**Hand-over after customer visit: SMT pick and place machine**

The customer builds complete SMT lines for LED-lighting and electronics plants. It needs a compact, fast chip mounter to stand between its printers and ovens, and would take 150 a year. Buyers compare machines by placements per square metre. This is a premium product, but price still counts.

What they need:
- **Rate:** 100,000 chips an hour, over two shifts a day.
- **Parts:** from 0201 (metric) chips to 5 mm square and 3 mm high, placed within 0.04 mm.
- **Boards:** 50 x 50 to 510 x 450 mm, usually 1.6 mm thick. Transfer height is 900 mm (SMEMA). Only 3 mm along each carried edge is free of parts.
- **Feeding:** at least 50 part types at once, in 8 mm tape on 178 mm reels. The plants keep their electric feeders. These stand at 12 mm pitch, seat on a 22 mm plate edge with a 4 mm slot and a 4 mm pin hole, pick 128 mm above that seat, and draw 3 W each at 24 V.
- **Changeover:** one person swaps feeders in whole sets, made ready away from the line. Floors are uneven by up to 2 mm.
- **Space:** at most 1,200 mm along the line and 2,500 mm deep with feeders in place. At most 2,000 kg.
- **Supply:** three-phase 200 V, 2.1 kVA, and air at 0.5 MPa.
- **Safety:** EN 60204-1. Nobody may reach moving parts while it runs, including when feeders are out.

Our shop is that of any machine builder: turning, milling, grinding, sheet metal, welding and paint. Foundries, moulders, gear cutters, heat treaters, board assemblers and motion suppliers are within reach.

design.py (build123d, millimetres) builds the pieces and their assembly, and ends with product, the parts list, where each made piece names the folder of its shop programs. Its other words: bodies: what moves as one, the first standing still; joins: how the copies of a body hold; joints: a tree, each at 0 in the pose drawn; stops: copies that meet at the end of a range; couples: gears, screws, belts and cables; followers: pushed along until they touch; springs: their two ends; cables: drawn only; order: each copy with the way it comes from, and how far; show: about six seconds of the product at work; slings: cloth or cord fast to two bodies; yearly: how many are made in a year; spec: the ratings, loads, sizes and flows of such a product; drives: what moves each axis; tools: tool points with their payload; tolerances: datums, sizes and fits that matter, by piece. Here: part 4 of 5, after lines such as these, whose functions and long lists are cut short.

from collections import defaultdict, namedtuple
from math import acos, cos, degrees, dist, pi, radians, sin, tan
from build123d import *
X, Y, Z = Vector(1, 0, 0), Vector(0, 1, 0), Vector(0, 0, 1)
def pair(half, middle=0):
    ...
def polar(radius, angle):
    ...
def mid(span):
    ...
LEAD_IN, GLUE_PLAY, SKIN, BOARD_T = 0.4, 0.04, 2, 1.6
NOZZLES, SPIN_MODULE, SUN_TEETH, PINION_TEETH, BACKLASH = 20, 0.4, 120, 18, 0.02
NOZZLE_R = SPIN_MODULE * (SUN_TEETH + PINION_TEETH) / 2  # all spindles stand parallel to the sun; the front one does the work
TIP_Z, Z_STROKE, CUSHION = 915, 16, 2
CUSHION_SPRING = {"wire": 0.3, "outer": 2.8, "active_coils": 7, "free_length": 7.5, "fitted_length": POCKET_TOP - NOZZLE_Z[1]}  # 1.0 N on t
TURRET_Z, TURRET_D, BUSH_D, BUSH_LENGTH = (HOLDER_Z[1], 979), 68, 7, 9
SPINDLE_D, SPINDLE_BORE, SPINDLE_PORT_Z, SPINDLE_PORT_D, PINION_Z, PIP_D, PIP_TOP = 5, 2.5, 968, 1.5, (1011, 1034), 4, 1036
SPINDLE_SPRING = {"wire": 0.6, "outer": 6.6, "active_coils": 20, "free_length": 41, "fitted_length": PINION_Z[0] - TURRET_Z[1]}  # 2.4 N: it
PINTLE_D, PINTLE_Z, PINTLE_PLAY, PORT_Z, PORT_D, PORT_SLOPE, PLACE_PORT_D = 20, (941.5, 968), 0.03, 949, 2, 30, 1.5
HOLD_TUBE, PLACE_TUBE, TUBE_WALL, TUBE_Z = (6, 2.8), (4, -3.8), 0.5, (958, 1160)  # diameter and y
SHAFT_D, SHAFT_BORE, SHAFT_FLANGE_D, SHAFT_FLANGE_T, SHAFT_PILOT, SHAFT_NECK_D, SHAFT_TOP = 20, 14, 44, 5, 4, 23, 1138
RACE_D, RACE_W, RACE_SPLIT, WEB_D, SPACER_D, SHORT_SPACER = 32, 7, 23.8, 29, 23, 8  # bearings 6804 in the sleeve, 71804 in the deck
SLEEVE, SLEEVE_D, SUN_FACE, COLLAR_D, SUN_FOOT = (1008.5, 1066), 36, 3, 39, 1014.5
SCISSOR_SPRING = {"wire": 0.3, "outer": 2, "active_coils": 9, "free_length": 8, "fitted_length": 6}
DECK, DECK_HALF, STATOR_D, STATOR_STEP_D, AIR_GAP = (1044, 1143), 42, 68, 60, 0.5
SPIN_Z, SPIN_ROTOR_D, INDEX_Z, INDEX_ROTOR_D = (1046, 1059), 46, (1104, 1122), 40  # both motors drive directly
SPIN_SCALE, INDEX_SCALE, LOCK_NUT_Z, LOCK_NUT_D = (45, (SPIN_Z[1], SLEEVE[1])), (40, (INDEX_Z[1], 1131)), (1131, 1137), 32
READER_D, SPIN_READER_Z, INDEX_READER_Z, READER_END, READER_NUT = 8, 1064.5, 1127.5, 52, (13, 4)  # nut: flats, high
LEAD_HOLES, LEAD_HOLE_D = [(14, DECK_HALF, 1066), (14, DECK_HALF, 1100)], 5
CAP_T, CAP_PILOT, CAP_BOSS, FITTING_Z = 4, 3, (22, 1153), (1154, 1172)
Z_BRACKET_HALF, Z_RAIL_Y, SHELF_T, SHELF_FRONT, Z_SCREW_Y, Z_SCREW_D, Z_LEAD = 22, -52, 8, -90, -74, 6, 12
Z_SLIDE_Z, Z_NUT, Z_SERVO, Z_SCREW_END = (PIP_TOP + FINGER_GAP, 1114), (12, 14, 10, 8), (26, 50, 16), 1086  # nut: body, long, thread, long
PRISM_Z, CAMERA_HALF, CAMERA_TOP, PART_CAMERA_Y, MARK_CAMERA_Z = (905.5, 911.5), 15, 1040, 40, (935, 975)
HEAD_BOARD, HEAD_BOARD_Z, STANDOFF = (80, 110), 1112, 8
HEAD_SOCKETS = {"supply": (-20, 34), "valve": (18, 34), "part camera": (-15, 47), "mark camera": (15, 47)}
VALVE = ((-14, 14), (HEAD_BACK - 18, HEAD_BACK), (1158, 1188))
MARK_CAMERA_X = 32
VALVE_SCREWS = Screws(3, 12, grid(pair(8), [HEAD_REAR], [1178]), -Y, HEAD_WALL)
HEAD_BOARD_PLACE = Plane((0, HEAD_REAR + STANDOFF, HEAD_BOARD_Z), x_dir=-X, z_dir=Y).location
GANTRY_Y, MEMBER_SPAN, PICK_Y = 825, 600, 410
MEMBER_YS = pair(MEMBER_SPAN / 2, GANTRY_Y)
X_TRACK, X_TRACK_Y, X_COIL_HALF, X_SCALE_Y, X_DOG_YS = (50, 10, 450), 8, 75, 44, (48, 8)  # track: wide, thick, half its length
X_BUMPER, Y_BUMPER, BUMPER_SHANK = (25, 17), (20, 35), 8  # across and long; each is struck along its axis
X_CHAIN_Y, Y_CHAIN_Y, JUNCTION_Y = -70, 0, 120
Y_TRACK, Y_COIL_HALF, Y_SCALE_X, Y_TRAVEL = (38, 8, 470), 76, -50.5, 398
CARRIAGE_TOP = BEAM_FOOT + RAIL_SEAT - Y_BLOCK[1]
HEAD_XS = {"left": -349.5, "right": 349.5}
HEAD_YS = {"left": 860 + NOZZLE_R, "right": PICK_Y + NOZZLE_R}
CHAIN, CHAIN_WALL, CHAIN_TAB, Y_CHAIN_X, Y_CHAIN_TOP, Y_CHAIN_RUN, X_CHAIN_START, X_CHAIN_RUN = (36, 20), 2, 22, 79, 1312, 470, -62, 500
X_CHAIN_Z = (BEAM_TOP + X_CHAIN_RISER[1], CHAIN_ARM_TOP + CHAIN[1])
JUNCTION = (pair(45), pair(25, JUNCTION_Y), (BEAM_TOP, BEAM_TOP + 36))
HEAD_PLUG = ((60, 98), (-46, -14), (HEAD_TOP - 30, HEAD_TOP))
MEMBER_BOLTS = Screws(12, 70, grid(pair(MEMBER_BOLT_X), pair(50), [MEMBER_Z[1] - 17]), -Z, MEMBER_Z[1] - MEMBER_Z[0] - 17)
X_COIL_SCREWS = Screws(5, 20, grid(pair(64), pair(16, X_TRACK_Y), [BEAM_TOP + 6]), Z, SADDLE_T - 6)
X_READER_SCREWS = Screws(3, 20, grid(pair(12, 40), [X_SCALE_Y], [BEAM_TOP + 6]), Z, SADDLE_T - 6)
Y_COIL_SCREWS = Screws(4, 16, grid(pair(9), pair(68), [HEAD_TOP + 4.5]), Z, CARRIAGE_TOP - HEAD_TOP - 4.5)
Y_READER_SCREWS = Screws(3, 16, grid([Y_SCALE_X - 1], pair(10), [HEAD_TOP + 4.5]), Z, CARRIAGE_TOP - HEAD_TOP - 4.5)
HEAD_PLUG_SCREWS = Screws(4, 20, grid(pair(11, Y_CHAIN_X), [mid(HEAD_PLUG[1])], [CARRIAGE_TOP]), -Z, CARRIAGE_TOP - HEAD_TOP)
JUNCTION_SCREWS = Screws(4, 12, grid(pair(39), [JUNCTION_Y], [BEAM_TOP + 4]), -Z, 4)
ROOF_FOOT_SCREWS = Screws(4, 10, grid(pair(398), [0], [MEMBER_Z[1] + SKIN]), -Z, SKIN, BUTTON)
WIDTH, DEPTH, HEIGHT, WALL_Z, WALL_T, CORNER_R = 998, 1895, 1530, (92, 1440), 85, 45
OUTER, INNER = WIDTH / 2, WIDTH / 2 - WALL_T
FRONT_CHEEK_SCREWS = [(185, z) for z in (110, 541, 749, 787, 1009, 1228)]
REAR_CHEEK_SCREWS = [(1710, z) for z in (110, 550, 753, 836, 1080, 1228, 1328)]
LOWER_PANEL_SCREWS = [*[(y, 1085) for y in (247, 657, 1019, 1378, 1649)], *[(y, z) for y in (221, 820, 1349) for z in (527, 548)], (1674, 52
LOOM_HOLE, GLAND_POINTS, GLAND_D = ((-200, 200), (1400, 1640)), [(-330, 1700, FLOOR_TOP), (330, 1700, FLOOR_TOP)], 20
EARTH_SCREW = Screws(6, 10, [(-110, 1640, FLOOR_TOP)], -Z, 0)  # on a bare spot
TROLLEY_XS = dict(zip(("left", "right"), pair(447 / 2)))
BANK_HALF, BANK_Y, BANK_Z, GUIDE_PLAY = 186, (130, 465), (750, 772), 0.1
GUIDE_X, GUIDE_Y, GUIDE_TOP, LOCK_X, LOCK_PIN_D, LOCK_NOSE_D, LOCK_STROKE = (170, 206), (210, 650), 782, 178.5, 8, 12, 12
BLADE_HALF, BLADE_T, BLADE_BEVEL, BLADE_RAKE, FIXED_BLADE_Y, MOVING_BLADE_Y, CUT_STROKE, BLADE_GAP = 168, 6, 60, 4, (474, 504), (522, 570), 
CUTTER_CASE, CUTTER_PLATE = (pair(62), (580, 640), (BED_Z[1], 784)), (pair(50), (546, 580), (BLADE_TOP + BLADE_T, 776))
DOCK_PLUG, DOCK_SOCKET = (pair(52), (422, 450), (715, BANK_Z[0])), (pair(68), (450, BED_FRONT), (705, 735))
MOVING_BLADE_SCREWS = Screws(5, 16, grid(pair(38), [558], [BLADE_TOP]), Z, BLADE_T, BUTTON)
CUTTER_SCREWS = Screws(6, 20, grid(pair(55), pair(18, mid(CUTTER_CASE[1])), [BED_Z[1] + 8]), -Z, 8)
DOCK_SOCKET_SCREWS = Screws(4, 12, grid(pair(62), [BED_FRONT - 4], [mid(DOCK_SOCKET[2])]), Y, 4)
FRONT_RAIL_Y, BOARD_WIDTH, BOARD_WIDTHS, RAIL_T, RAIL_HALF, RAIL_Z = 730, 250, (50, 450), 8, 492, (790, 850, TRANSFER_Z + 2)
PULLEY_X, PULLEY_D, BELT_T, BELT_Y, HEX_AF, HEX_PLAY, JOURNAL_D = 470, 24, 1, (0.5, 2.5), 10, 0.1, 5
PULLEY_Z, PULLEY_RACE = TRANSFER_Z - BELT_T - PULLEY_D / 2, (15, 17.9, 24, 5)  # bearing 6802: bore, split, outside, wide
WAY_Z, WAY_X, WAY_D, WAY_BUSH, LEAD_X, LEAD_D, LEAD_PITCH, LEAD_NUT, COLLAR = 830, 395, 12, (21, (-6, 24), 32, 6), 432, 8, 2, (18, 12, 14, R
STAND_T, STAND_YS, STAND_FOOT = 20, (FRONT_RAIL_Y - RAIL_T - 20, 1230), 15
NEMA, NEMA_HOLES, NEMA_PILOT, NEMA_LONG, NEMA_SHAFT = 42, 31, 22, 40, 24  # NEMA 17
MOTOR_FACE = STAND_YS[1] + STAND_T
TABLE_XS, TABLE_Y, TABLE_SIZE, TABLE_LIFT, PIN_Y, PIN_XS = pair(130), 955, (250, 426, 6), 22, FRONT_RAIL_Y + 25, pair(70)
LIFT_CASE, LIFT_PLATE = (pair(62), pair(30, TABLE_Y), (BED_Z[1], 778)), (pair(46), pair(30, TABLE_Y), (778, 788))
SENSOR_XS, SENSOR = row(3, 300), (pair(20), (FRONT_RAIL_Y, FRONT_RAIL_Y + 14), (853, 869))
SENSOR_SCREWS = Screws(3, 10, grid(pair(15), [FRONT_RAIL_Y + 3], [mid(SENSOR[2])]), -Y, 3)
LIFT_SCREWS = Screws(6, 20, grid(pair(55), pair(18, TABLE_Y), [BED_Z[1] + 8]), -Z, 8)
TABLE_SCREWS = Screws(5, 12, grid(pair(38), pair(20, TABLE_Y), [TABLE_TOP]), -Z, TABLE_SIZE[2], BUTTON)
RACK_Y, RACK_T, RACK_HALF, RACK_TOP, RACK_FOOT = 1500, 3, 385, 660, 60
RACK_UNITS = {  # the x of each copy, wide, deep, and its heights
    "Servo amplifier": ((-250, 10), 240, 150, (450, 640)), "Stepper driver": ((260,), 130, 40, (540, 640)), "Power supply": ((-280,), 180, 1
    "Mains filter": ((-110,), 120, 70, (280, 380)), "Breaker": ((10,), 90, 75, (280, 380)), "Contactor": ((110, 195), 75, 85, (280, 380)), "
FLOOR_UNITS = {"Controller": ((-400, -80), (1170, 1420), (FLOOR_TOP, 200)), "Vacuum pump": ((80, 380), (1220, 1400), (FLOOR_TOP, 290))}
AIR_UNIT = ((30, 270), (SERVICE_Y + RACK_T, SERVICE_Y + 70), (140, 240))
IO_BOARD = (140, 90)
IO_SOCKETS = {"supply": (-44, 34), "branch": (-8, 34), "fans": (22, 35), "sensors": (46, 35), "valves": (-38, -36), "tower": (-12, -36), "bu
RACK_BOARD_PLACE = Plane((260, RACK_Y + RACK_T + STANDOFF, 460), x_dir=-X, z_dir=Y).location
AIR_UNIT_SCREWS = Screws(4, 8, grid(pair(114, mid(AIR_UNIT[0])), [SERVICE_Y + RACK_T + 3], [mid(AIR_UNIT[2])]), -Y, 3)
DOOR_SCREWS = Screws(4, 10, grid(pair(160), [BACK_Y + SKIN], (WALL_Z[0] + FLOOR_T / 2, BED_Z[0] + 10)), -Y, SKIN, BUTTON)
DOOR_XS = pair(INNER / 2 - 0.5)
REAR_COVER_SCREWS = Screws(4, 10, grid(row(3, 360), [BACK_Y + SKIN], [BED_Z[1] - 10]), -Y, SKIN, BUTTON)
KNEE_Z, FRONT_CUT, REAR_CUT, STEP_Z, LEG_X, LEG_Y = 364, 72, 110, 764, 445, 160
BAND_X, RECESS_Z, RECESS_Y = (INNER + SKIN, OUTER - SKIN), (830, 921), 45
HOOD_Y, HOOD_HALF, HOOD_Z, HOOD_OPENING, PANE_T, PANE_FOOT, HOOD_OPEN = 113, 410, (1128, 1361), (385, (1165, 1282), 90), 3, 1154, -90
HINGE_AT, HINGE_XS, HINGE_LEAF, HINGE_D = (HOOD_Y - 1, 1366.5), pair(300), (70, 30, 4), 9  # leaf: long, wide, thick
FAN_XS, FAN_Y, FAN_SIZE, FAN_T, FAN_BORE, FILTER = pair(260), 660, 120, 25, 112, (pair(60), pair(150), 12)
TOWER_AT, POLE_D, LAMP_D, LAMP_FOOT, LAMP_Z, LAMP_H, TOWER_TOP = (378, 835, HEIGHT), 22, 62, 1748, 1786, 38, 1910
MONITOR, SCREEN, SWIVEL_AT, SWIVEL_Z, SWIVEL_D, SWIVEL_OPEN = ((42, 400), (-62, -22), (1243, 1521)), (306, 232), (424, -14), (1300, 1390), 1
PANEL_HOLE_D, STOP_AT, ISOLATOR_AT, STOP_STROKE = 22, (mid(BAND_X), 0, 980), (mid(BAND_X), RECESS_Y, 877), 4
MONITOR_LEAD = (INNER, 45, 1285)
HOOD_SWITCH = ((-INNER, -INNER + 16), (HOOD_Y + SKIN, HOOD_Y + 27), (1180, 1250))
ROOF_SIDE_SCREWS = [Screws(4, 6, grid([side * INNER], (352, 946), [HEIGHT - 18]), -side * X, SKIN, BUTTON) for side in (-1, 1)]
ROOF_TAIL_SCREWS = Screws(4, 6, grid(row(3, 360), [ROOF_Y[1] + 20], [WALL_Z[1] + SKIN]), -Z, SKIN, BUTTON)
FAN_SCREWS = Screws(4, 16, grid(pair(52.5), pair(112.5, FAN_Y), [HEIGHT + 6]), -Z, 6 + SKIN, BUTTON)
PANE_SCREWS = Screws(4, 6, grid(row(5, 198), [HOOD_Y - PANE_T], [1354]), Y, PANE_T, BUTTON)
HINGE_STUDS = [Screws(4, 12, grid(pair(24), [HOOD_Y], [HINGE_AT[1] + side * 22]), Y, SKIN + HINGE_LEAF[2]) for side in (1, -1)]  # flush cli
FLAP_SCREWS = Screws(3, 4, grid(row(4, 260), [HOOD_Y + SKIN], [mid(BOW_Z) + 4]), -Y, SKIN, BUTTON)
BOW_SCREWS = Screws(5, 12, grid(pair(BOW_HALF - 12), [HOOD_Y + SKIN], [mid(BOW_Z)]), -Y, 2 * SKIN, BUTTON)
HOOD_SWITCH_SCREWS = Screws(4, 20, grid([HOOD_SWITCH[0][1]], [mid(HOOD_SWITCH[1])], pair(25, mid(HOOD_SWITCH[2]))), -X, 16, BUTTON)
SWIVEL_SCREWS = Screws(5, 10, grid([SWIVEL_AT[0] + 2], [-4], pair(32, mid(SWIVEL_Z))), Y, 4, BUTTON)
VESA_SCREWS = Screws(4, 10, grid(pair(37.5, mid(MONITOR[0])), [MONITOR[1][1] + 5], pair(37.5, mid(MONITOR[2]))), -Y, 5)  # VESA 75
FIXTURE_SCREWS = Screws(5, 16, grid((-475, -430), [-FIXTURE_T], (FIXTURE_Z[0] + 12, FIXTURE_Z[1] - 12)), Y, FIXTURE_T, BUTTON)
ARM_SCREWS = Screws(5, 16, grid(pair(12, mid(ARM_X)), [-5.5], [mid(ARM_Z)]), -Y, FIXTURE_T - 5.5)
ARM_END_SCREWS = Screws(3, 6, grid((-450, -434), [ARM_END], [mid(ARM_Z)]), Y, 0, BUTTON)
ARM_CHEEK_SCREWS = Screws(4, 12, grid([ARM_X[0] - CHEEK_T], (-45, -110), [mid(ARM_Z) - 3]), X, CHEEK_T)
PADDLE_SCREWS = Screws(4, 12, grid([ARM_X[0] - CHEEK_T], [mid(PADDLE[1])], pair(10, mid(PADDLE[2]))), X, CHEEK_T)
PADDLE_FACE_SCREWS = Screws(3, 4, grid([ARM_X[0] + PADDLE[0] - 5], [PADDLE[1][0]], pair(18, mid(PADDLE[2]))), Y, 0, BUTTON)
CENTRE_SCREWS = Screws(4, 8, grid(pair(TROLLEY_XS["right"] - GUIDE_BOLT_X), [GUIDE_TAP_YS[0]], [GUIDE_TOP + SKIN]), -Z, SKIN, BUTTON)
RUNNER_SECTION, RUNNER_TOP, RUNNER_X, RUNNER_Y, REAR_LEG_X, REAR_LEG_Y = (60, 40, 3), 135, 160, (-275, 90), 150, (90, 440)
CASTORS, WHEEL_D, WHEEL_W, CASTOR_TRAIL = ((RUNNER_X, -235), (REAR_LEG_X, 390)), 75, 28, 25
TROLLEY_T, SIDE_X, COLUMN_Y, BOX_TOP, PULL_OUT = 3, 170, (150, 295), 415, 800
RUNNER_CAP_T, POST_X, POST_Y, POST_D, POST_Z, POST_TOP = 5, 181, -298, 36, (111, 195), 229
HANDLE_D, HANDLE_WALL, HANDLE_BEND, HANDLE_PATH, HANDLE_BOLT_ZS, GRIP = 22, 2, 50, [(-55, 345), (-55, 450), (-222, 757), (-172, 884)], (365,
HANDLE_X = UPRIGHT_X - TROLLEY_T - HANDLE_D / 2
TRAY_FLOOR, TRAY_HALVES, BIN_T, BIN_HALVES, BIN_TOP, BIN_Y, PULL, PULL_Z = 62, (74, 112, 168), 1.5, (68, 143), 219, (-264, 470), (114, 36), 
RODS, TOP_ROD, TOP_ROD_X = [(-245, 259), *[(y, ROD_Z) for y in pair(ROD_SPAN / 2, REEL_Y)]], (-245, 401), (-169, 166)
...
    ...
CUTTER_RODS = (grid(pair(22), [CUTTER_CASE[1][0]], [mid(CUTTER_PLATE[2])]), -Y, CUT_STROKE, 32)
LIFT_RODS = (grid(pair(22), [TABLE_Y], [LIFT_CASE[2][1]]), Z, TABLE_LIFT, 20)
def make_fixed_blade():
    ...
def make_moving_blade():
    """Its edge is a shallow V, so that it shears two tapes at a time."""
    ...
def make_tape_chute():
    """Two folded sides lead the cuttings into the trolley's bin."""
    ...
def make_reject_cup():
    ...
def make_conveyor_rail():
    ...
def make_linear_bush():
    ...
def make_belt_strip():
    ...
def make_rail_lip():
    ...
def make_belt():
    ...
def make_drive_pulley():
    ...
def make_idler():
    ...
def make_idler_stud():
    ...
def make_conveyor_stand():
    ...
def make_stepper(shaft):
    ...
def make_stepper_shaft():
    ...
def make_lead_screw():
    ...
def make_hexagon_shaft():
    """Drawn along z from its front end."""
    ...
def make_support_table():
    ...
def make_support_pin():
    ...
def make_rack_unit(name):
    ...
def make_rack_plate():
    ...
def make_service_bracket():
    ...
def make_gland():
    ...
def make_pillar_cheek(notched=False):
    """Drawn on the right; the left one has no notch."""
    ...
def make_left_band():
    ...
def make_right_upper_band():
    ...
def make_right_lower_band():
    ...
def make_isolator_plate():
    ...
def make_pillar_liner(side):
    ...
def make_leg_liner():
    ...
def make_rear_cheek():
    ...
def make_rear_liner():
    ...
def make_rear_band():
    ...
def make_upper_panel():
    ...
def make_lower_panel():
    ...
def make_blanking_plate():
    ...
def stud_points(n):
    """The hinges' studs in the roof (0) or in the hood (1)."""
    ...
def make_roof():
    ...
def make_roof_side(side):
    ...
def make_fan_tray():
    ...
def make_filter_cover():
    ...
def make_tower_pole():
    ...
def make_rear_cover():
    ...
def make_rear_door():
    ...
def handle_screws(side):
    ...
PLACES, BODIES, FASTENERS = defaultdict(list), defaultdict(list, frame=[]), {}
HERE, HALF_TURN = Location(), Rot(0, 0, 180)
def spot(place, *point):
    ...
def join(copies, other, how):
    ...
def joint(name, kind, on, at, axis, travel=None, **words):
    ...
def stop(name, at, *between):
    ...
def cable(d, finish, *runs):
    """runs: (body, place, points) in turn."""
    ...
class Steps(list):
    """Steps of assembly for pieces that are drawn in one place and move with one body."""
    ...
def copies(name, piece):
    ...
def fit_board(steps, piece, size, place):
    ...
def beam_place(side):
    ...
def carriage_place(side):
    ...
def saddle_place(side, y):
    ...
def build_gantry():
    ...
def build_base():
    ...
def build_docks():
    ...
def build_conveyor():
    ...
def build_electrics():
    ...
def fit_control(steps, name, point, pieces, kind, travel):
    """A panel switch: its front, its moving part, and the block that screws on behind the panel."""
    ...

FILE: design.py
def build_front_pillar(side):
    pillar, flat = Steps(), Pos(0 if side > 0 else SKIN - 2 * OUTER, 0, 0)
    cheek = pillar.put("Notched cheek" if side > 0 else "Pillar cheek", at=[flat])[0]
    bands = [pillar.put(piece, -side * X, 10)[0] for piece in (("Right upper band", "Right lower band", "Isolator plate") if side > 0 else ("Left band",))]
    screws = SWIVEL_SCREWS if side > 0 else FIXTURE_SCREWS
    join(pillar.put("Clinch nut", Y, 10, seats(screws.points, Y, screws.grip + SKIN)), bands[0], "press")
    liner = pillar.put("Right liner" if side > 0 else "Left liner", -side * X, 10)[0]
    leg = pillar.put("Leg liner", -side * X, 50, [Pos(0 if side > 0 else -2 * LEG_X - SKIN, 0, 0)])
    for wall in (cheek, liner):
        join(bands, wall, "weld")
    join(leg, bands[side > 0], "weld")
    if side > 0:
        fit_control(pillar, "stop button", STOP_AT, ("Stop bezel", "Stop button", "Stop contacts"), "slide", [0, STOP_STROKE])
        fit_control(pillar, "isolator", ISOLATOR_AT, ("Isolator front", "Isolator knob", "Isolator block"), "hinge", [0, 90])
    else:
        pillar.put("Hood switch", X, 10)
        pillar.screw(HOOD_SWITCH_SCREWS)
    return pillar


def build_walls():
    walls = Steps()
    for side, name in zip((-1, 1), TROLLEY_XS):
        walls.group(f"{name} front pillar", build_front_pillar(side), -Y, 220)
        rear, left = walls.aside(), side < 0
        cheek = rear.put("Rear cheek", at=[Pos(left * (SKIN - 2 * OUTER), 0, 0)])
        band = rear.put("Rear band", -side * X, 10, [Pos(-left * sum(BAND_X), 0, 0)])[0]
        join(cheek + rear.put("Rear liner", -side * X, 10, [Pos(-left * (2 * INNER + SKIN), 0, 0)]), band, "weld")
        walls.group(f"{name} rear pillar", rear, Y, 220)
        lower = walls.aside()
        panel = lower.put("Lower panel", at=[Pos((side > 0) * (2 * OUTER - SKIN), 0, 0)])[0]
        join(lower.put("Blanking plate", -side * X, 10, [Pos(side * (OUTER - 1.5 * SKIN), 0, 0)]), panel, "glue")
        walls.group(f"{name} lower panel", lower, side * X, 20)
        walls.put("Upper panel", side * X, 100, [HERE if left else Pos(0, DEPTH, 0) * HALF_TURN])
        walls.screw(wall_screws(side, FRONT_CHEEK_SCREWS + REAR_CHEEK_SCREWS + LOWER_PANEL_SCREWS), upper_panel_screws(side))
    walls.put("Rear cover", Y, 560)
    walls.put("Rear door", Y, 130, [Pos(x, 0, 0) for x in DOOR_XS])
    walls.screw(REAR_COVER_SCREWS, *shifted(DOOR_SCREWS, DOOR_XS))
    return walls


def build_roof():
    top = Steps()
    for side in TROLLEY_XS:
        top.put(f"{side.title()} roof side", Z, 20)
    top.screw(*[moved(ROOF_FOOT_SCREWS, Pos(0, y, 0)) for y in MEMBER_YS])
    roof = top.aside()
    sheet = roof.put("Roof")[0]
    join(roof.put("Hinge stud", -Y, 15, seats(stud_points(0), Y)), sheet, "press")
    roof.put("Fan tray", -Z, 100, [Pos(x, 0, 0) for x in FAN_XS])
    roof.put("Filter cover", Z, 10, [Pos(x, 0, 0) for x in FAN_XS])
    roof.screw(*shifted(FAN_SCREWS, FAN_XS))
    tower = roof.new("Tower pole", Pos(TOWER_AT))
    for n, piece in enumerate(("Green lamp", "Yellow lamp", "Red lamp", "Tower cap")):
        tower += roof.new(piece, Pos(*TOWER_AT[:2], LAMP_Z + n * LAMP_H))
    roof.enter(tower, Z, 20)
    roof.put("Tower nut", -Z, 100, [Pos(TOWER_AT) * Pos(0, 0, -SKIN - 6)])
    hood = top.aside("hood")
    frame = hood.put("Hood frame")[0]
    join(hood.put("Hinge stud", -Y, 15, seats(stud_points(1), Y)), frame, "press")
    hood.put("Flap", -Y, 150)
    join(hood.put("Window", -Y, 10), frame, "glue")
    hood.put("Bow handle", -Y, 10)
    hood.screw(FLAP_SCREWS, PANE_SCREWS, BOW_SCREWS)
    for x in HINGE_XS:
        hinge = hood.enter(hood.new("Hinge leaf", Pos(x, 0, 0), body="frame") + hood.new("Hinge wing", Pos(x, 0, 0)), Y, 150)
    hood.put("Hinge nut", Y, 10, seats(stud_points(1), Y, HINGE_STUDS[1].grip))
    roof.group("hood unit", hood, path=[[0, 12, 0], [0, 0, -60]])
    roof.put("Hinge nut", Y, 10, seats(stud_points(0), Y, HINGE_STUDS[0].grip))
    top.group("roof unit", roof, path=[[0, 0, 20], [0, -160, 0], [0, 0, 600]])
    top.screw(*ROOF_SIDE_SCREWS, ROOF_TAIL_SCREWS)
    joint("hood", "hinge", "frame", (0, *HINGE_AT), X, [HOOD_OPEN, 0], holds_by=hinge, after={"monitor": SWIVEL_OPEN})
    stop("hood", 0, frame, "Hood switch-1")
    stop("hood", HOOD_OPEN, *hinge)

    swivel = top.enter(top.new("Swivel base") + top.new("Swivel arm", body="monitor"), -Y, 20)
    top.screw(SWIVEL_SCREWS)
    top.enter(top.new("Monitor", body="monitor") + top.new("Screen", body="monitor"), -Y, 20)
    top.screw(VESA_SCREWS, body="monitor")
    joint("monitor", "hinge", "frame", (*SWIVEL_AT, mid(SWIVEL_Z)), Z, [0, SWIVEL_OPEN], holds_by=swivel)
    for end in (0, SWIVEL_OPEN):
        stop("monitor", end, *swivel)
    return top


def build_fixture():
    fixture = Steps()
    fixture.put("Fixture base")
    fixture.put("Fixture arm", -Y, 10)
    fixture.screw(ARM_SCREWS, ARM_END_SCREWS)
    fixture.put("Fixture cheek", -X, 20)
    fixture.put("Fixture paddle", X, 60)
    fixture.screw(ARM_CHEEK_SCREWS, PADDLE_SCREWS, PADDLE_FACE_SCREWS)
    return fixture


def build_trolley(side):
    body, floating = f"{side} trolley", f"{side} feeder bank"
    trolley, sides = Steps(body, Pos(TROLLEY_XS[side], 0, 0)), (-1, 1)

    def along_x(xs, y, z):
        return [Plane((x, y, z), z_dir=X).location for x in xs]
    left = trolley.put("Trolley side", at=[Pos(-SIDE_X - TROLLEY_T / 2, 0, 0)])
    floor = trolley.put("Reel floor", X, 10)[0]
    dividers = trolley.put("Divider", Z, 200, [Pos(x, 0, 0) for x in DIVIDER_XS])
    rods = trolley.put("Reel rod", X, 360, [along_x([0], *rod)[0] for rod in RODS])
    join(dividers, floor, "weld")
    join(dividers, trolley.put("Top rod", X, 360, along_x([0], *TOP_ROD))[0], "weld")
    combs = trolley.put("Comb bar", X, 10, [Pos(0, y, 0) for y in (COLUMN_Y[0], COLUMN_Y[1] - 10)])
    plates = left + trolley.put("Trolley side", X, 10, [Pos(SIDE_X + TROLLEY_T / 2, 0, 0)])
    bearers = trolley.put("Bank bearer", Z, 10, [Pos(0, y - BEARER_YS[0], 0) for y in BEARER_YS])
    tray = trolley.put("Bin tray", -Z, 20)[0]
    for way, plate in zip(sides, plates):
        join([floor, *rods, *combs, *bearers], plate, "weld")
        tubes = trolley.put("Runner", -Z, 50, [Pos(way * RUNNER_X, 0, 0)]) + trolley.put("Rear leg", -Z, 50, [Pos(way * REAR_LEG_X, 0, 0)])
        cap = trolley.put("Runner cap", -Y, 10, [HERE if way > 0 else Pos(0, 2 * RUNNER_Y[0] - RUNNER_CAP_T, 0) * HALF_TURN])
        upright = trolley.put("Right upright" if way > 0 else "Left upright", way * X, 50)
        join(tubes + cap + upright, plate, "weld")
        join([tray, tubes[1], *cap, *upright], tubes[0], "weld")
        join([tray], tubes[1], "weld")
    for way in sides:
        for x, y in CASTORS:
            place, wheel = Pos(way * x, y, 0), f"wheel {len(PLACES['Castor wheel']) + 1}"
            trolley.enter(trolley.new("Castor fork", place) + trolley.new("Castor wheel", place * along_x([0], CASTOR_TRAIL, WHEEL_D / 2)[0], body=wheel), -Z, 20)
            trolley.screw(moved(CASTOR_SCREWS, place))
            joint(wheel, "hinge", body, spot(trolley.place * place, 0, CASTOR_TRAIL, WHEEL_D / 2), X)
        place = Pos((way - 1) * POST_X, 0, 0)
        axis = place * Pos(POST_X, POST_Y, 0)
        trolley.enter(trolley.new("Post", place) + trolley.new("Post foot", axis) + trolley.new("Post knob", axis), -Y, 20)
        trolley.screw(moved(POST_SCREWS, place))
        handle = trolley.put("Trolley handle", Z, 200, [Pos(way * HANDLE_X, 0, 0)])[0]
        trolley.put("Handle nut", Z, 180, seats([(way * (HANDLE_X - HANDLE_D / 2), y, z) for _, y, z in handle_screws(way).points], -way * X))
        trolley.screw(handle_screws(way))
        knee, end = (Vector(way * HANDLE_X, *point) for point in HANDLE_PATH[2:])
        join(trolley.put("Handle grip", (end - knee).normalized(), GRIP[1] + 10, [Plane(end, z_dir=end - knee).location]), handle, "press")
    waste = trolley.aside()
    trough = waste.put("Bin trough")[0]
    for place, way in ((Pos(0, BIN_Y[0], 0), -Y), (Pos(0, BIN_Y[1], 0) * HALF_TURN, Y)):
        end = waste.put("Bin end", way, 10, [place])
        join(end, trough, "weld")
        join(waste.put("Bin pull", way, 20, [place]), end[0], "snap")
    trolley.group(f"{side} bin", waste, -Y, 800)
    join([trough], tray, "rests")
    trolley.screw(BIN_STOPS)
    table = trolley.aside(floating)
    bank = table.put("Bank")[0]
    table.put("Feeder sockets", -Y, 10)
    plug = table.put("Dock plug", -Z, 10)[0]
    table.screw(FEEDER_SOCKET_SCREWS, DOCK_PLUG_SCREWS)
    fit_board(table, "IO board", IO_BOARD, BANK_BOARD_PLACE)
    trolley.group(f"{side} bank", table, Z, 60)
    keepers = trolley.put("Shoulder screw", -Z, 36, seats(BANK_SCREWS.points, -Z), floating)
    slots = [Pos(x, 0, 0) for x in FEEDER_XS]
    reels = trolley.put("Reel", Z, 600, slots)
    for rod in rods[1:]:
        join(reels, rod, "rests")
    for slot in slots:
        unit = [trolley.new(piece, slot, body=floating)[0] for piece in ("Feeder", "Feeder lever", "Tape guide")]
        join(trolley.enter(unit, path=[[0, -25, 0], [0, 0, 250]])[:1], bank, "snap")
    joint(body, "slide", "frame", (TROLLEY_XS[side], mid(GUIDE_Y), mid(BANK_Z)), -Y, [0, PULL_OUT], comes_out=True, after={f"{side} lock": LOCK_STROKE})
    stop(body, 0, plug, f"Dock socket-{len(PLACES['Dock plug'])}")
    travel = [-BANK_DROP, BEARER_Z[0] - BANK_SCREWS.points[0][2]]
    joint(floating, "slide", body, (TROLLEY_XS[side], mid(BEARER_YS), mid(BEARER_Z)), Z, travel, after={f"{side} lock": LOCK_STROKE, body: PULL_OUT},
          holds_by=[bank, f"Dock guide-{2 * len(PLACES['Bank'])}"])
    for at, end in zip(travel, (bank, keepers[0])):
        stop(floating, at, end, bearers[0])
    return trolley


def build_machine():
    machine = Steps()
    machine += build_base() + build_docks()
    conveyor, feet = build_conveyor()
    machine.group("conveyor unit", conveyor, path=[[0, 0, 60], [-1020, 0, 0]])
    machine.screw(*feet)
    machine += build_electrics()
    machine.group("gantry", build_gantry(), Z, 560)
    machine.screw(*[moved(MEMBER_BOLTS, Pos(0, y, 0)) for y in MEMBER_YS])
    machine.put("Centre cover", -Y, 400)
    machine.screw(CENTRE_SCREWS)
    machine += build_walls() + build_roof()
    machine.group("fixture", build_fixture(), -Y, 20)
    machine.screw(FIXTURE_SCREWS)
    for n, side in enumerate(TROLLEY_XS):
        machine.group(f"{side} loaded trolley", build_trolley(side), -Y, PULL_OUT, aside={f"Lock piston-{n + 1}": [0, 0, LOCK_STROKE]})
    return machine


# ================================================================ Cables and hoses

MAINS, LEAD, AIR, EARTH = "black rubber", "#5d6064 plastic", "#2a6fd0 plastic", "#7fb32a plastic"
# The lines to a head: diameter in the X chain and in the Y chain, finish, and place across a chain and outward from its middle.
HEAD_LINES = {"gantry motors": (6, 5, MAINS, -12, 4), "head motors": (6, 5, MAINS, -5, 4), "encoders": (6, 5, LEAD, 2, 4), "supply and bus": (4, 4, LEAD, 8, 4),
              "cameras": (4, 4, LEAD, 13, 4), "vacuum": (8, 8, AIR, -3, -3.5), "air": (4, 4, AIR, 6, -3.5)}


def fixed_run(d, finish, *points):
    cable(d, finish, ("frame", HERE, points))


def on_board(place, point):
    return spot(place, *point, BOARD_T + 7), spot(place, *point, BOARD_T + 30)


def rack_top(name, dx=0, n=0, face=1):
    """A terminal on top of a rack unit (face -1: below it), and a point clear of it."""
    xs, _, deep, zs = RACK_UNITS[name]
    x, y, z = xs[n] + dx, RACK_Y + RACK_T + deep / 2, zs[face > 0]
    return (x, y, z), (x, y, z + 25 * face)


def link(d, finish, start, end, *between):
    fixed_run(d, finish, *start, *between, *end[::-1])


def lay_rack_cables():
    def socket(name):
        return on_board(RACK_BOARD_PLACE, IO_SOCKETS[name])
    (air_x, air_y, _), (x, y, _) = GLAND_POINTS
    link(10, MAINS, ((x, y, 40), (x, y, 150)), ((442, RECESS_Y + 62, 863), (442, 150, 858)), (400, 1660, 220), (425, 1500, 400), (425, 1000, 622), (425, 600, 622), (425, 500, 622), (442, 280, 700), (442, 200, 810))
    link(10, MAINS, ((456, RECESS_Y + 62, 891), (456, 155, 886)), rack_top("Breaker", -12, face=-1), (455, 215, 820), (455, 295, 700), (440, 500, 640), (438, 600, 640), (440, 1000, 640), (440, 1480, 400), (410, 1590, 225), (60, 1580, 215))
    link(8, MAINS, rack_top("Breaker", -12), rack_top("Mains filter", 25), (-44, 1540, 425))
    link(8, MAINS, rack_top("Mains filter", 25, face=-1), rack_top("Contactor", face=-1), (-50, 1545, 238), (75, 1545, 238))
    link(8, MAINS, rack_top("Contactor"), rack_top("Contactor", n=1), (152, 1545, 425))
    link(8, MAINS, rack_top("Contactor", n=1, face=-1), rack_top("Servo amplifier", 60, 1, -1), (195, 1600, 240), (150, 1625, 330), (90, 1610, 405))
    link(8, MAINS, rack_top("Servo amplifier", -70, 1, -1), rack_top("Servo amplifier", 90, 0, -1), (-110, 1600, 408))
    link(6, MAINS, rack_top("Mains filter", -10, face=-1), rack_top("Power supply", 50, face=-1), (-170, 1550, 228))
    link(6, MAINS, rack_top("Mains filter", -30, face=-1), ((110, 1400, 200), (105, 1430, 200)), (-110, 1535, 210), (-70, 1500, 200), (20, 1460, 200))
    link(6, LEAD, rack_top("Power supply", 10, face=-1), ((-120, 1420, 180), (-118, 1450, 184)), (-180, 1570, 200), (-100, 1540, 190), (-95, 1500, 190))
    link(6, LEAD, rack_top("Power supply", 40), socket("supply"), (-220, 1680, 420), (200, 1680, 440), (304, 1600, 494))
    link(5, LEAD, rack_top("Power supply", 20), rack_top("Stepper driver", 30, face=-1), (-240, 1695, 430), (220, 1695, 470), (290, 1590, 520))
    link(5, LEAD, rack_top("Power supply"), rack_top("Safety relay"), (-260, 1710, 410), (220, 1710, 410))
    link(4, LEAD, rack_top("Safety relay", -12, face=-1), rack_top("Contactor", 15, 1, -1), (245, 1552, 240))
    link(4, LEAD, rack_top("Safety relay", -19, face=-1), rack_top("Contactor", 15, 0, -1), (250, 1575, 228), (150, 1570, 228))
    link(4, LEAD, rack_top("Safety relay", 15), ((250, 1740, 240), (252, 1738, 280)), (302, 1590, 425), (290, 1680, 390))
    link(5, EARTH, rack_top("Mains filter", 5, face=-1), [Vector(EARTH_SCREW.points[0]) + step for step in ((0, -5, 3), (0, -30, 12))], (-108, 1570, 170))
    link(5, LEAD, rack_top("Servo amplifier", 65, 0, -1), rack_top("Servo amplifier", -45, 1, -1), (-160, 1610, 398), (-60, 1610, 398))
    link(5, LEAD, rack_top("Servo amplifier", 100, 1), rack_top("Stepper driver", -45), (135, 1570, 686), (190, 1532, 686))
    link(5, LEAD, ((-160, 1420, 160), (-150, 1450, 170)), rack_top("Servo amplifier", 40, 0, -1), (-75, 1500, 182), (-100, 1620, 210), (-170, 1640, 380))
    link(5, LEAD, ((-140, 1420, 140), (-125, 1450, 155)), socket("bus"), (-45, 1500, 180), (100, 1640, 200), (240, 1640, 400))
    link(5, LEAD, socket("valves"), ((230, 1725, 240), (235, 1722, 270)), (300, 1640, 410))
    link(8, AIR, ((air_x, air_y, 40), (air_x, air_y, 150)), ((42, 1730, 165), (0, 1730, 168)), (-270, 1715, 190))
    link(5, LEAD, ((STOP_AT[0], SKIN + 40, STOP_AT[2]), (STOP_AT[0], 100, 975)), rack_top("Safety relay", 12, face=-1),
         (430, 200, 900), (438, 270, 730), (425, 500, 660), (425, 600, 660), (420, 1000, 660), (410, 1480, 400), (370, 1560, 240))
    link(5, LEAD, ((-406, HOOD_Y + 14, HOOD_SWITCH[2][0]), (-406, 135, 1150)), rack_top("Safety relay", face=-1),
         (-404, 215, 1080), (-445, 260, 950), (-450, 320, 700), (-438, 500, 655), (-438, 600, 655), (-430, 1480, 400), (-400, 1660, 270), (270, 1660, 262))
    link(7, LEAD, ((-380, 1170, 170), (-385, 1120, 190)), ((330, MONITOR[1][1], 1290), (350, 0, 1285)),
         (-422, 700, 620), (-422, 600, 625), (-422, 500, 625), (-440, 330, 700), (-440, 270, 1000), (-400, 250, 1380), (-330, 250, 1440), (300, 250, 1440), (440, 240, 1380), (455, 120, 1290), (440, 55, 1285), MONITOR_LEAD, (385, 35, 1285))
    riser = [(150, 1560, 690), (150, 1540, 760), (150, 1400, 1350), (170, 1280, 1390), (190, 1228, 1412), (200, 1215, 1452), (220, 1150, 1470)]
    for n, x in enumerate(FAN_XS):
        link(4, LEAD, socket("fans"), ((x, FAN_Y + FAN_SIZE, 1515), (x, 830, 1510)), (175, 1570, 560), *[(u + 6 * n, v, w) for u, v, w in riser])
    link(5, LEAD, socket("tower"), ((*TOWER_AT[:2], HEIGHT + 40), (*TOWER_AT[:2], HEIGHT - 40)), (260, 1600, 450), (185, 1590, 560), *[(u + 14, v, w) for u, v, w in riser], (360, 900, 1465))
    for n, x in enumerate((-PULLEY_X, *pair(LEAD_X))):
        z = WAY_Z if n else PULLEY_Z
        link(5, LEAD, rack_top("Stepper driver", -30 + 8 * n), ((x, MOTOR_FACE + NEMA_LONG, z), (x * 0.97, MOTOR_FACE + 75, z)), (120 - 8 * n, 1525, 680), (100 - 8 * n, 1510, 750), (x / 2, 1440, 790))
    for x in SENSOR_XS:
        link(3, LEAD, socket("sensors"), ((x, FRONT_RAIL_Y + 7, SENSOR[2][0]), (x, FRONT_RAIL_Y + 7, 780)), (170, 1600, 600), (60, 1600, 690), (40, 1560, 748), (0, 1300, 748), (0, 800, 748), (x * 0.9, 760, 750))
    for n, x in enumerate(TROLLEY_XS.values()):
        way = 2 * n - 1
        link(8, LEAD, rack_top("Power supply", -25 - 15 * n, face=-1), ((x - way * 20, mid(DOCK_SOCKET[1]), DOCK_SOCKET[2][0]), (x - way * 30, 465, 680)),
             (-150, 1600, 180), (10 * way, 1540, 215), (10 * way, 1450, 215), (10 * way, 1100, 600), (10 * way, 600, 625), (10 * way, 530, 625), (x / 2, 480, 655))
        for u, z, source in ((0, 640, [*rack_top("Safety relay", 6 + 12 * n, face=-1), (270, 1600, 215), (80, 1590, 200), (30 + 8 * n, 1540, 200), (30 + 8 * n, 1450, 200)]),
                             (20, 655, [(-240 - 15 * n, 1420, 150), (-238 - 15 * n, 1452, 170), (-200, 1450, 260), (-60, 1380, 330)])):
            link(4, LEAD, source, ((x + way * u, mid(DOCK_SOCKET[1]), DOCK_SOCKET[2][0]), (x + way * (u - 10), 463, 685)), (10 * way, 1100, z - 25), (10 * way, 600, z), (10 * way, 530, z), (x / 2, 480, z + 20))
        for port in (0, 1):  # each cylinder is double-acting
            aside, lock = 14 * port * way, x + LOCK_X
            out = [(60 + 20 * n + 40 * port, 1725, 240), (60 + 20 * n + 40 * port, 1720, 300)]
            up = [(-20 + 10 * n + aside, 1690, 600), (-30 + 10 * n + aside, 1620, 690), (-30 + 10 * n + aside, 1590, 752), (way * 12 + aside, 1300, 752)]
            link(6, AIR, out, ((TABLE_XS[n] + aside, TABLE_Y + 30, 760), (TABLE_XS[n] + aside, TABLE_Y + 80, 756)), *up)
            link(6, AIR, out, ((x + aside, CUTTER_CASE[1][1], 760), (x + aside, 680, 756)), *up, (way * 20 + aside, 760, 756))
            mouth = ((lock, mid(GUIDE_Y) + 8, GUIDE_TOP + 5), (lock, 465, 800), (lock, 490, 840)) if port else ((lock, mid(GUIDE_Y), GUIDE_TOP + 40), (lock, 450, 850))
            link(4, AIR, out, mouth, *up, (way * 20 + aside, 720, 756), (lock, 670, 790), (lock, 560, 850 - 6 * port))


def bow(centre, radius, first, last):
    """Points round a bend, as (u, v), every 30 degrees."""
    step = 30 if last > first else -30
    return [(centre[0] + u, centre[1] + v) for u, v in (polar(radius, angle) for angle in range(first, last + step, step))]


def loop_points(top, bottom, bend, levels):
    """The middle line of a cable carrier, as (along, z)."""
    turn = bow((bend, mid(levels)), (levels[1] - levels[0] - CHAIN[1]) / 2, 90, -90)
    return [(top, turn[0][1]), (top + 30, turn[0][1]), *turn], [(min(bottom + 30, mid((bottom, bend))), turn[-1][1]), (bottom, turn[-1][1])]


def abreast(across, outward, *runs):
    """The runs of one line of a flat loom: so far to the left of the loom's middle, and so far above it as it starts."""
    spots = [(body, Vector(spot(place, *point))) for body, place, some in runs for point in some]
    line, left = [], None
    for n, (body, point) in enumerate(spots):
        way = (spots[min(n + 1, len(spots) - 1)][1] - spots[max(n - 1, 0)][1]).normalized()
        if (level := Z.cross(way)).length > 0.1:
            left = level.normalized() * (-1 if n and level.dot(left) < 0 else 1)
        line.append((body, HERE, [tuple(point + left * across + way.cross(left) * outward)]))
    return line

def lay_gantry_cables(side):
    n, across, along = list(HEAD_XS).index(side), f"{side} X", f"{side} Y"
    way, beam, carriage, head = 1 - 2 * n, beam_place(side), carriage_place(side), Pos(HEAD_XS[side], HEAD_YS[side], 0)
    middle, x, y = Pos(0, GANTRY_Y, 0) * Rot(0, 0, 180 * n), -way * 125, GANTRY_Y + way * X_CHAIN_Y
    sources = {name: [*rack_top("Servo amplifier", 65 + 10 * k, n), (x + 7 * k - 12, 1540, 780)] for k, name in enumerate(("gantry motors", "head motors", "encoders"))}
    sources["supply and bus"] = [*on_board(RACK_BOARD_PLACE, IO_SOCKETS["branch"]), (180, 1620, 600), (130, 1620, 690), (110, 1600, 760)]
    sources["cameras"] = [(-200 + 15 * n, 1420, 150), (-198 + 15 * n, 1455, 175), (-170 + 15 * n, 1460, 690), (-150 + 15 * n, 1465, 770)]
    sources["vacuum"] = [(200 + 20 * n, 1400, 250), (190 + 20 * n, 1445, 280), (100 + 20 * n, 1450, 690), (80 + 20 * n, 1455, 760)]
    sources["air"] = [(150 + 20 * n, 1725, 240), (150 + 20 * n, 1720, 300), (15 + 10 * n, 1690, 600), (5 + 10 * n, 1620, 690), (5 + 10 * n, 1590, 770)]
    top = X_CHAIN_Z[1] - CHAIN[1] / 2
    riser = [(x, 1470, 1050), (x, 1420, 1290), (x, 1370, 1360), (x, 1280, 1385), (x, 1238, 1408), (x, 1222, 1445), (x, 1198, 1478), (x, 1150, 1485), (x, y + 110, 1482), (x + way * 12, y + 35, top + 12), (-way * 75, y, top)]
    upper, lower = ([(u, X_CHAIN_Y, z) for u, z in run] for run in loop_points(*x_chain_ends(), X_CHAIN_Z))
    low = X_CHAIN_Z[0] + CHAIN[1] / 2
    inlet = [*[(u, v, low - 2 * k) for k, (u, v) in enumerate(bow((8, X_CHAIN_Y + 34), 34, -120, -180))], (-24, 5, 1334), (-20, 55, 1322), (-16, JUNCTION[1][0], 1327)]
    x_loom = ("frame", HERE, riser), ("frame", middle, upper), (across, middle, lower), (across, beam, inlet)
    upper, lower = ([(Y_CHAIN_X, u, z) for u, z in run] for run in loop_points(*y_chain_ends(side), (CARRIAGE_TOP, Y_CHAIN_TOP)))
    feed = [(33, JUNCTION_Y, 1336), *[(u, v, 1334 - 3 * k) for k, (u, v) in enumerate(bow((Y_CHAIN_X - 32, JUNCTION_Y - 32), 32, 90, 0))], (Y_CHAIN_X, 50, 1324), (Y_CHAIN_X, 8, 1340),
            *[(Y_CHAIN_X, u, z) for u, z in bow((-22, upper[0][2] + 22), 22, 90, 270)]]
    outlet = [(Y_CHAIN_X, 10, 1225), (Y_CHAIN_X, -15, 1228), *[(Y_CHAIN_X, u, z) for u, z in bow((-54, 1205), 23, 90, 270)], (Y_CHAIN_X, HEAD_PLUG[1][0], 1182)]
    y_loom = (across, beam, feed + upper), (along, beam, lower), (along, carriage, outlet)
    for name, (x_size, y_size, finish, aside, outward) in HEAD_LINES.items():
        cable(x_size, finish, ("frame", HERE, sources[name]), *abreast(aside, outward, *x_loom))
        cable(y_size, finish, *abreast(aside, -outward, *y_loom))
    for k, member in enumerate(MEMBER_YS):
        # The coil's lead leaves between the guide blocks; the rear reader's goes round its saddle, below the seat pad.
        saddle, inward = saddle_place(side, member), 1 - 2 * k
        beyond = (member - GANTRY_Y) * way > 0
        coil = [(-way * 9.5, X_TRACK_Y + inward * X_TRACK[0] / 2, 1343), (-way * 9.5, inward * 60, 1343), (-way * 9.5, inward * 95, 1342)]
        detour = [(20, 72, 1343), (-way * 50, 66, 1343), (-way * 76, 92, 1342), (-way * 90, 102, 1332), (-way * 96, 88, 1322), (-way * 96, 50, 1320), (-way * 96, -95, 1320)]
        reader = [(40, X_SCALE_Y + 7, 1346), *([(36, 62, 1345), *detour[way < 0:]] if k else [(40, 70, 1345), (36, 100, 1342)])]
        for d, lead, u in ((6, coil, 30), (3, reader, -42 if k else 38)):
            run = [(u, 180, 1334), (0.75 * u, JUNCTION[1][1], 1332)] if beyond else [(u, -130, 1328), (u, 0, 1330), (u, 55, 1322), (0.75 * u, JUNCTION[1][0], 1326)]
            cable(d, LEAD, (across, saddle, lead), (across, beam, run))

    def from_plug(d, finish, *points):
        cable(d, finish, (along, carriage, [(Y_CHAIN_X, -30, HEAD_PLUG[2][0]), (Y_CHAIN_X - 4, -20, 1148)]), (along, head, points))

    def side_way(z):
        return (way * 60, 45, 1156), (way * 36, 50, 1156), (way * 30, 58, z + 22)
    for (x, y, z), stator in zip(LEAD_HOLES, (SPIN_Z[1], INDEX_Z[0])):
        from_plug(3, MAINS, *side_way(z), (x, y + 10, z), (x, y - 12, z), (x, y - 17, (z + stator) / 2), (x, y - 17, stator))
    for scale, z in ((SPIN_SCALE, SPIN_READER_Z), (INDEX_SCALE, INDEX_READER_Z)):
        from_plug(3, LEAD, *side_way(z), (0, 62, z), (0, scale[0] / 2 + AIR_GAP + READER_END - SPIN_SCALE[0] / 2, z))
    from_plug(4, MAINS, (way * 62, -50, 1150), (way * 40, Z_SCREW_Y, 1170), (way * Z_SERVO[0] / 2, Z_SCREW_Y, 1175))
    from_plug(4, LEAD, (way * 66, 70, 1146), (way * 50, 115, 1146), *on_board(HEAD_BOARD_PLACE, HEAD_SOCKETS["supply"])[::-1])
    from_plug(6, AIR, (way * 60, 8, 1160), (way * 34, 6, 1166), (way * 16, 4, 1184), (0, HOLD_TUBE[1], 1183), (0, HOLD_TUBE[1], FITTING_Z[1]))
    from_plug(4, AIR, (way * 60, 30, 1164), (way * 30, 36, 1166), (way * 8, VALVE[1][0] - 6, 1166), (way * 8, VALVE[1][0], 1166))
    from_plug(4, AIR, (way * 62, 24, 1158), (way * 30, 30, 1161), (0, VALVE[1][0] - 14, 1162), (-way * 6, VALVE[1][0], 1163))
    from_plug(3, LEAD, (way * 60, 20, 1080), (way * 52, 45, 1032), (way * 30, 55, 1022), (way * CAMERA_HALF, 55, 1022))
    from_plug(3, LEAD, (way * 64, 40, 1090), (way * 62, 88, 1062), (MARK_CAMERA_X + way * 10, 88, 1056), (MARK_CAMERA_X + way * 4, 86, CAMERA_TOP))
    cable(4, AIR, (along, head, [(0, VALVE[1][0], 1180), (-way * 12, 25, 1186), (-way * 10, -6, 1190), (0, PLACE_TUBE[1], 1183), (0, PLACE_TUBE[1], FITTING_Z[1])]))
    for name, points in (("valve", [(-58, 95, 1150), (-58, 55, 1160), (-34, 52, 1164), (VALVE[0][0], 58, 1170)]),
                         ("part camera", [(45, 112, 1100), (30, 104, 1050), (10, 82, 1047), (-30, 95, 1020), (-40, 72, 995), (-CAMERA_HALF, 55, 1000)]),
                         ("mark camera", [(20, 120, 1090), (MARK_CAMERA_X, 100, 1055), (MARK_CAMERA_X, 96, CAMERA_TOP)])):
        cable(3, LEAD, (along, head, [*on_board(HEAD_BOARD_PLACE, HEAD_SOCKETS[name]), *points]))
    cable(5, LEAD, (along, carriage, [(Y_TRACK[0] / 2, -6, 1217), (45, -6, 1217), *[(u, -6, z) for u, z in bow((Y_CHAIN_X - 16, 1201), 16, 90, 0)], (Y_CHAIN_X, -8, 1186), (Y_CHAIN_X, HEAD_PLUG[1][1], 1174)]))
    cable(3, LEAD, (along, carriage, [(62, HEAD_PLUG[1][0], 1172), (60, -75, 1174), (36, -100, 1180), (-30, -100, 1180), (-54, -97, 1194), (-60, -86, 1214), (-60, -60, 1219), (-60, -28, 1219), (Y_READER[0][0], -8, 1219)]))


def lay_trolley_cables(side):
    body, place = f"{side} feeder bank", Pos(TROLLEY_XS[side], 0, 0)
    for d, name, x in ((6, "supply", -20), (4, "bus", 20)):
        cable(d, LEAD, (body, place, [(x, DOCK_PLUG[1][0], 726), (x, 400, 712), *on_board(BANK_BOARD_PLACE, IO_SOCKETS[name])[::-1]]))
    for d, name, (x, y, z) in zip((6, 4), ("branch", "feeder bus"), BANK_LEADS):
        cable(d, LEAD, (body, place, [*on_board(BANK_BOARD_PLACE, IO_SOCKETS[name]), (x, y - 25, 712), (x, y, 735), (x, y, z), (x, y, FEEDER_SOCKETS[2][0])]))


def vacuum_flows():
    """At 0.6 bar below the room's air: from the working spindle to the head valve's tube, and from the rear spindle to the holding tube."""
    head = Pos(HEAD_XS["right"], HEAD_YS["right"], 0)
    return [{"of": "air", "bar": 0.6, "in": spot(head, 0, y, PORT_Z), "out": spot(head, 0, tube[1], TUBE_Z[1] - 2), "bore": 1}
            for y, tube in ((-NOZZLE_R, PLACE_TUBE), (NOZZLE_R, HOLD_TUBE))]


def show():
    pick, turn = {"right Z": 0.6 - Z_STROKE}, 360 / NOZZLES
    return [
        {"move": {"conveyor": 720, "rail width": -30, "left Y": PICK_Y + NOZZLE_R - HEAD_YS["left"], "left X": 120}, "seconds": 1},
        {"move": {"left table": TABLE_LIFT, "right table": TABLE_LIFT, **pick, "left Z": 0.6 - Z_STROKE}, "seconds": 0.4},
        {"move": {"right Z": 0, "left Z": 0}, "seconds": 0.3},
        {"move": {"right turret": NOZZLES * turn, "left turret": NOZZLES * turn, "right spin": 13.5, "left spin": -13.5}, "seconds": 1},
        {"move": {"right X": 300, "right Y": 420, "left X": 24}, "seconds": 1},
        {"move": {"right Z": -13, "left cutter": CUT_STROKE, "right cutter": CUT_STROKE}, "seconds": 0.4},
        {"move": {"right Z": 0, "left cutter": 0, "right cutter": 0}, "seconds": 0.3},
        {"move": {"right X": 0, "right Y": 0, "left X": 280, "left Y": -60, "right spin": 0, "left spin": 0}, "seconds": 1},
        {"move": {"left Z": -13}, "seconds": 0.3},
        {"move": {"left Z": 0, "left table": 0, "right table": 0}, "seconds": 0.3}]


ORDER = build_machine()
lay_rack_cables()
for hand in TROLLEY_XS:
    lay_gantry_cables(hand)
    lay_trolley_cables(hand)

if __name__ == "__main__":
    assembly = Compound(children=[
        *copies("Turret", make_turret()),  # Turret
        *copies("Spindle bush", make_ring(SPINDLE_D, BUSH_D, (0, BUSH_LENGTH))),  # Spindle bush
        *copies("Spindle", make_spindle()),  # Spindle
        *copies("Spindle spring", make_spring(SPINDLE_SPRING)),  # Spindle spring
        *copies("Nozzle holder", make_nozzle_holder()),  # Nozzle holder
        *copies("Nozzle spring", make_spring(CUSHION_SPRING)),  # Nozzle spring
        *copies("Nozzle", make_nozzle()),  # Nozzle
        *copies("Fine tip", make_tip("Fine tip")),  # Fine tip
        *copies("Chip tip", make_tip("Chip tip")),  # Chip tip
        *copies("Wide tip", make_tip("Wide tip")),  # Wide tip
        *copies("Turret shaft", make_turret_shaft()),  # Turret shaft
        *copies("Turret inner ring", make_ring(SHAFT_D, RACE_SPLIT, (0, RACE_W))),  # Turret inner ring
        *copies("Turret outer ring", make_ring(RACE_SPLIT + 0.1, RACE_D, (0, RACE_W))),  # Turret outer ring
        *copies("Deck inner ring", make_ring(SHAFT_D, RACE_SPLIT, (0, RACE_W))),  # Deck inner ring
        *copies("Deck outer ring", make_ring(RACE_SPLIT + 0.1, RACE_D, (0, RACE_W))),  # Deck outer ring
        *copies("Long spacer", make_spacer(SLEEVE[1] - SLEEVE[0] - 2 * RACE_W)),  # Long spacer
        *copies("Short spacer", make_spacer(SHORT_SPACER)),  # Short spacer
        *copies("Sun sleeve", make_sun_sleeve()),  # Sun sleeve
        *copies("Sun ring", make_sun_ring()),  # Sun ring
        *copies("Scissor spring", make_spring(SCISSOR_SPRING)),  # Scissor spring
        *copies("Sun collar", make_sun_collar()),  # Sun collar
        *copies("Spin rotor", make_ring(SLEEVE_D + GLUE_PLAY, SPIN_ROTOR_D, SPIN_Z)),  # Spin rotor
        *copies("Spin stator", make_ring(SPIN_ROTOR_D + 2 * AIR_GAP, STATOR_D - GLUE_PLAY, SPIN_Z)),  # Spin stator
        *copies("Spin scale", make_ring(SLEEVE_D + GLUE_PLAY, *SPIN_SCALE)),  # Spin scale
        *copies("Spin reader", make_ring_reader()),  # Spin reader
        *copies("Index rotor", make_ring(SHAFT_D + GLUE_PLAY, INDEX_ROTOR_D, INDEX_Z)),  # Index rotor
        *copies("Index stator", make_ring(INDEX_ROTOR_D + 2 * AIR_GAP, STATOR_D - GLUE_PLAY, INDEX_Z)),  # Index stator
        *copies("Index scale", make_ring(SHAFT_D + GLUE_PLAY, *INDEX_SCALE)),  # Index scale
        *copies("Index reader", make_ring_reader()),  # Index reader
        *copies("Reader nut", make_nut(READER_D, *READER_NUT)),  # Reader nut
        *copies("Lock nut", make_ring(SHAFT_D, LOCK_NUT_D, LOCK_NUT_Z)),  # Lock nut
        *copies("Deck", make_deck()),  # Deck
        *copies("Head cap", make_head_cap()),  # Head cap
        *copies("Distributor", make_distributor()),  # Distributor
        *copies("Hold tube", make_air_tube(HOLD_TUBE)),  # Hold tube
        *copies("Place tube", make_air_tube(PLACE_TUBE)),  # Place tube
        *copies("Vacuum fitting", make_vacuum_fitting()),  # Vacuum fitting
        *copies("Z bracket", make_z_bracket()),  # Z bracket
        *copies("Z rail", make_z_rail()),  # Z rail
        *copies("Z stop", make_screw("ISO4762", 3, 6)),  # Z stop
        *copies("Z block", make_z_block()),  # Z block
        *copies("Z slide", make_z_slide()),  # Z slide
        *copies("Z servo", make_z_servo()),  # Z servo
        *copies("Z ball screw", make_rod(Z_SCREW_D, (Z_SCREW_END, DECK[1] + 20))),  # Z ball screw
        *copies("Z ball nut", make_screw_nut(Z_SCREW_D, *Z_NUT)),  # Z ball nut
        *copies("Head plate", make_head_plate()),  # Head plate
        *copies("Camera plate", make_camera_plate()),  # Camera plate
        *copies("Part camera", make_part_camera()),  # Part camera
        *copies("Mark camera", make_mark_camera()),  # Mark camera
        *copies("Head valve", make_unit(VALVE, VALVE_SCREWS)),  # Head valve
        *copies("Head board", make_board(HEAD_BOARD)),  # Head board
        *copies("Head standoff", make_standoff()),  # Head standoff
        *copies("Cross member", make_cross_member()),  # Cross member
        *copies("X rail", make_x_rail()),  # X rail
        *copies("X track", make_x_track()),  # X track
        *copies("X scale", make_box(X_SCALE)),  # X scale
        *copies("Saddle", make_saddle()),  # Saddle
        *copies("X block", make_x_block()),  # X block
        *copies("X coil", make_unit(X_COIL, X_COIL_SCREWS)),  # X coil
        *copies("X reader", make_unit(X_READER, X_READER_SCREWS)),  # X reader
        *copies("X dog", make_bumper(*X_BUMPER)),  # X dog
        *copies("X stopper", make_bumper(*X_BUMPER)),  # X stopper
        *copies("X chain", make_x_chain()),  # X chain
        *copies("Chain arm", make_chain_arm()),  # Chain arm
        *copies("Beam", make_beam()),  # Beam
        *copies("Junction box", make_footed(JUNCTION, JUNCTION_SCREWS)),  # Junction box
        *copies("Y rail", make_y_rail()),  # Y rail
        *copies("Y track", make_y_track()),  # Y track
        *copies("Y scale", make_box(Y_SCALE)),  # Y scale
        *copies("Y stopper", make_bumper(*Y_BUMPER)),  # Y stopper
        *copies("Stop bracket", make_stop_bracket()),  # Stop bracket
        *copies("Left Y chain", make_y_chain("left")),  # Left Y chain
        *copies("Right Y chain", make_y_chain("right")),  # Right Y chain
        *copies("Carriage", make_carriage()),  # Carriage
        *copies("Y block", make_y_block()),  # Y block
        *copies("Y coil", make_unit(Y_COIL, Y_COIL_SCREWS)),  # Y coil
        *copies("Y reader", make_unit(Y_READER, Y_READER_SCREWS)),  # Y reader
        *copies("Head plug", make_unit(HEAD_PLUG, HEAD_PLUG_SCREWS)),  # Head plug
        *copies("Left frame", make_side_frame(-1)),  # Left frame
        *copies("Right frame", make_side_frame(1)),  # Right frame
        *copies("Floor plate", make_floor_plate()),  # Floor plate
        *copies("Bulkhead", make_bulkhead()),  # Bulkhead
        *copies("Bed", make_bed()),  # Bed
        *copies("Foot pad", make_foot_pad()),  # Foot pad
        *copies("Seat pad", make_seat_pad()),  # Seat pad
        *copies("Bed pad", make_bed_pad()),  # Bed pad
        *copies("Levelling foot", make_foot()),  # Levelling foot
        *copies("Foot nut", make_nut(20, 30, 18)),  # Foot nut
        *copies("Tape chute", make_tape_chute()),  # Tape chute
        *copies("Dock socket", make_footed(DOCK_SOCKET, DOCK_SOCKET_SCREWS)),  # Dock socket
        *copies("Fixed blade", make_fixed_blade()),  # Fixed blade
        *copies("Moving blade", make_moving_blade()),  # Moving blade
        *copies("Cutter cylinder", make_cylinder_case(CUTTER_CASE, CUTTER_SCREWS, *CUTTER_RODS)),  # Cutter cylinder
        *copies("Cutter piston", make_cylinder_slide(CUTTER_PLATE, MOVING_BLADE_SCREWS, *CUTTER_RODS)),  # Cutter piston
        *copies("Dock guide", make_dock_guide()),  # Dock guide
        *copies("Lock cylinder", make_lock_case()),  # Lock cylinder
        *copies("Lock piston", make_lock_pin()),  # Lock piston
        *copies("Table cylinder", make_cylinder_case(LIFT_CASE, LIFT_SCREWS, *LIFT_RODS)),  # Table cylinder
        *copies("Table piston", make_cylinder_slide(LIFT_PLATE, TABLE_SCREWS, *LIFT_RODS)),  # Table piston
        *copies("Support table", make_support_table()),  # Support table
        *copies("Support pin", make_support_pin()),  # Support pin
        *copies("Reject cup", make_reject_cup()),  # Reject cup
        *copies("Conveyor rail", make_conveyor_rail()),  # Conveyor rail
        *copies("Pulley inner ring", make_ring(*PULLEY_RACE[:2], (0, PULLEY_RACE[3]))),  # Pulley inner ring
        *copies("Pulley outer ring", make_ring(PULLEY_RACE[1] + 0.1, PULLEY_RACE[2], (0, PULLEY_RACE[3]))),  # Pulley outer ring
        *copies("Drive pulley", make_drive_pulley()),  # Drive pulley
        *copies("Idler stud", make_idler_stud()),  # Idler stud
        *copies("Idler", make_idler()),  # Idler
        *copies("Belt strip", make_belt_strip()),  # Belt strip
        *copies("Belt", make_belt()),  # Belt
        *copies("Rail lip", make_rail_lip()),  # Rail lip
        *copies("Board sensor", make_footed(SENSOR, SENSOR_SCREWS, 10)),  # Board sensor
        *copies("Conveyor stand", make_conveyor_stand()),  # Conveyor stand
        *copies("Stand bush", make_ring(JOURNAL_D + 0.04, NEMA_PILOT, (0, 10))),  # Stand bush
        *copies("Guide rod", make_rod(WAY_D - 0.01, (0, MOTOR_FACE - STAND_YS[0]))),  # Guide rod
        *copies("Stop collar", make_ring(WAY_D - 0.01, COLLAR[0], (0, COLLAR[1]))),  # Stop collar
        *copies("Linear bush", make_linear_bush()),  # Linear bush
        *copies("Lead nut", make_screw_nut(LEAD_D, *LEAD_NUT)),  # Lead nut
        *copies("Width motor", make_stepper(LEAD_D)),  # Width motor
        *copies("Lead screw", make_lead_screw()),  # Lead screw
        *copies("Conveyor motor", make_stepper(JOURNAL_D)),  # Conveyor motor
        *copies("Conveyor motor shaft", make_stepper_shaft()),  # Conveyor motor shaft
        *copies("Hexagon shaft", make_hexagon_shaft()),  # Hexagon shaft
        *copies("Controller", make_footed(FLOOR_UNITS["Controller"], floor_screws("Controller"), 14)),  # Controller
        *copies("Vacuum pump", make_footed(FLOOR_UNITS["Vacuum pump"], floor_screws("Vacuum pump"), 14)),  # Vacuum pump
        *copies("Rack plate", make_rack_plate()),  # Rack plate
        *copies("Servo amplifier", make_rack_unit("Servo amplifier")),  # Servo amplifier
        *copies("Stepper driver", make_rack_unit("Stepper driver")),  # Stepper driver
        *copies("Power supply", make_rack_unit("Power supply")),  # Power supply
        *copies("Mains filter", make_rack_unit("Mains filter")),  # Mains filter
        *copies("Breaker", make_rack_unit("Breaker")),  # Breaker
        *copies("Contactor", make_rack_unit("Contactor")),  # Contactor
        *copies("Safety relay", make_rack_unit("Safety relay")),  # Safety relay
        *copies("IO board", make_board(IO_BOARD)),  # IO board
        *copies("Standoff", make_standoff()),  # Standoff
        *copies("Service bracket", make_service_bracket()),  # Service bracket
        *copies("Air unit", make_footed(AIR_UNIT, AIR_UNIT_SCREWS)),  # Air unit
        *copies("Cable gland", make_gland()),  # Cable gland
        *copies("Pillar cheek", make_pillar_cheek()),  # Pillar cheek
        *copies("Notched cheek", make_pillar_cheek(True)),  # Notched cheek
        *copies("Left band", make_left_band()),  # Left band
        *copies("Right upper band", make_right_upper_band()),  # Right upper band
        *copies("Right lower band", make_right_lower_band()),  # Right lower band
        *copies("Isolator plate", make_isolator_plate()),  # Isolator plate
        *copies("Left liner", make_pillar_liner(-1)),  # Left liner
        *copies("Right liner", make_pillar_liner(1)),  # Right liner
        *copies("Leg liner", make_leg_liner()),  # Leg liner
        *copies("Rear cheek", make_rear_cheek()),  # Rear cheek
        *copies("Rear band", make_rear_band()),  # Rear band
        *copies("Rear liner", make_rear_liner()),  # Rear liner
        *copies("Upper panel", make_upper_panel()),  # Upper panel
        *copies("Lower panel", make_lower_panel()),  # Lower panel
        *copies("Blanking plate", make_blanking_plate()),  # Blanking plate
        *copies("Rear cover", make_rear_cover()),  # Rear cover
        *copies("Rear door", make_rear_door()),  # Rear door
        *copies("Left roof side", make_roof_side(-1)),  # Left roof side
        *copies("Right roof side", make_roof_side(1)),  # Right roof side
        *copies("Roof", make_roof()),  # Roof
        *copies("Fan tray", make_fan_tray()),  # Fan tray
        *copies("Filter cover", make_filter_cover()),  # Filter cover
        *copies("Tower pole", make_tower_pole()),  # Tower pole
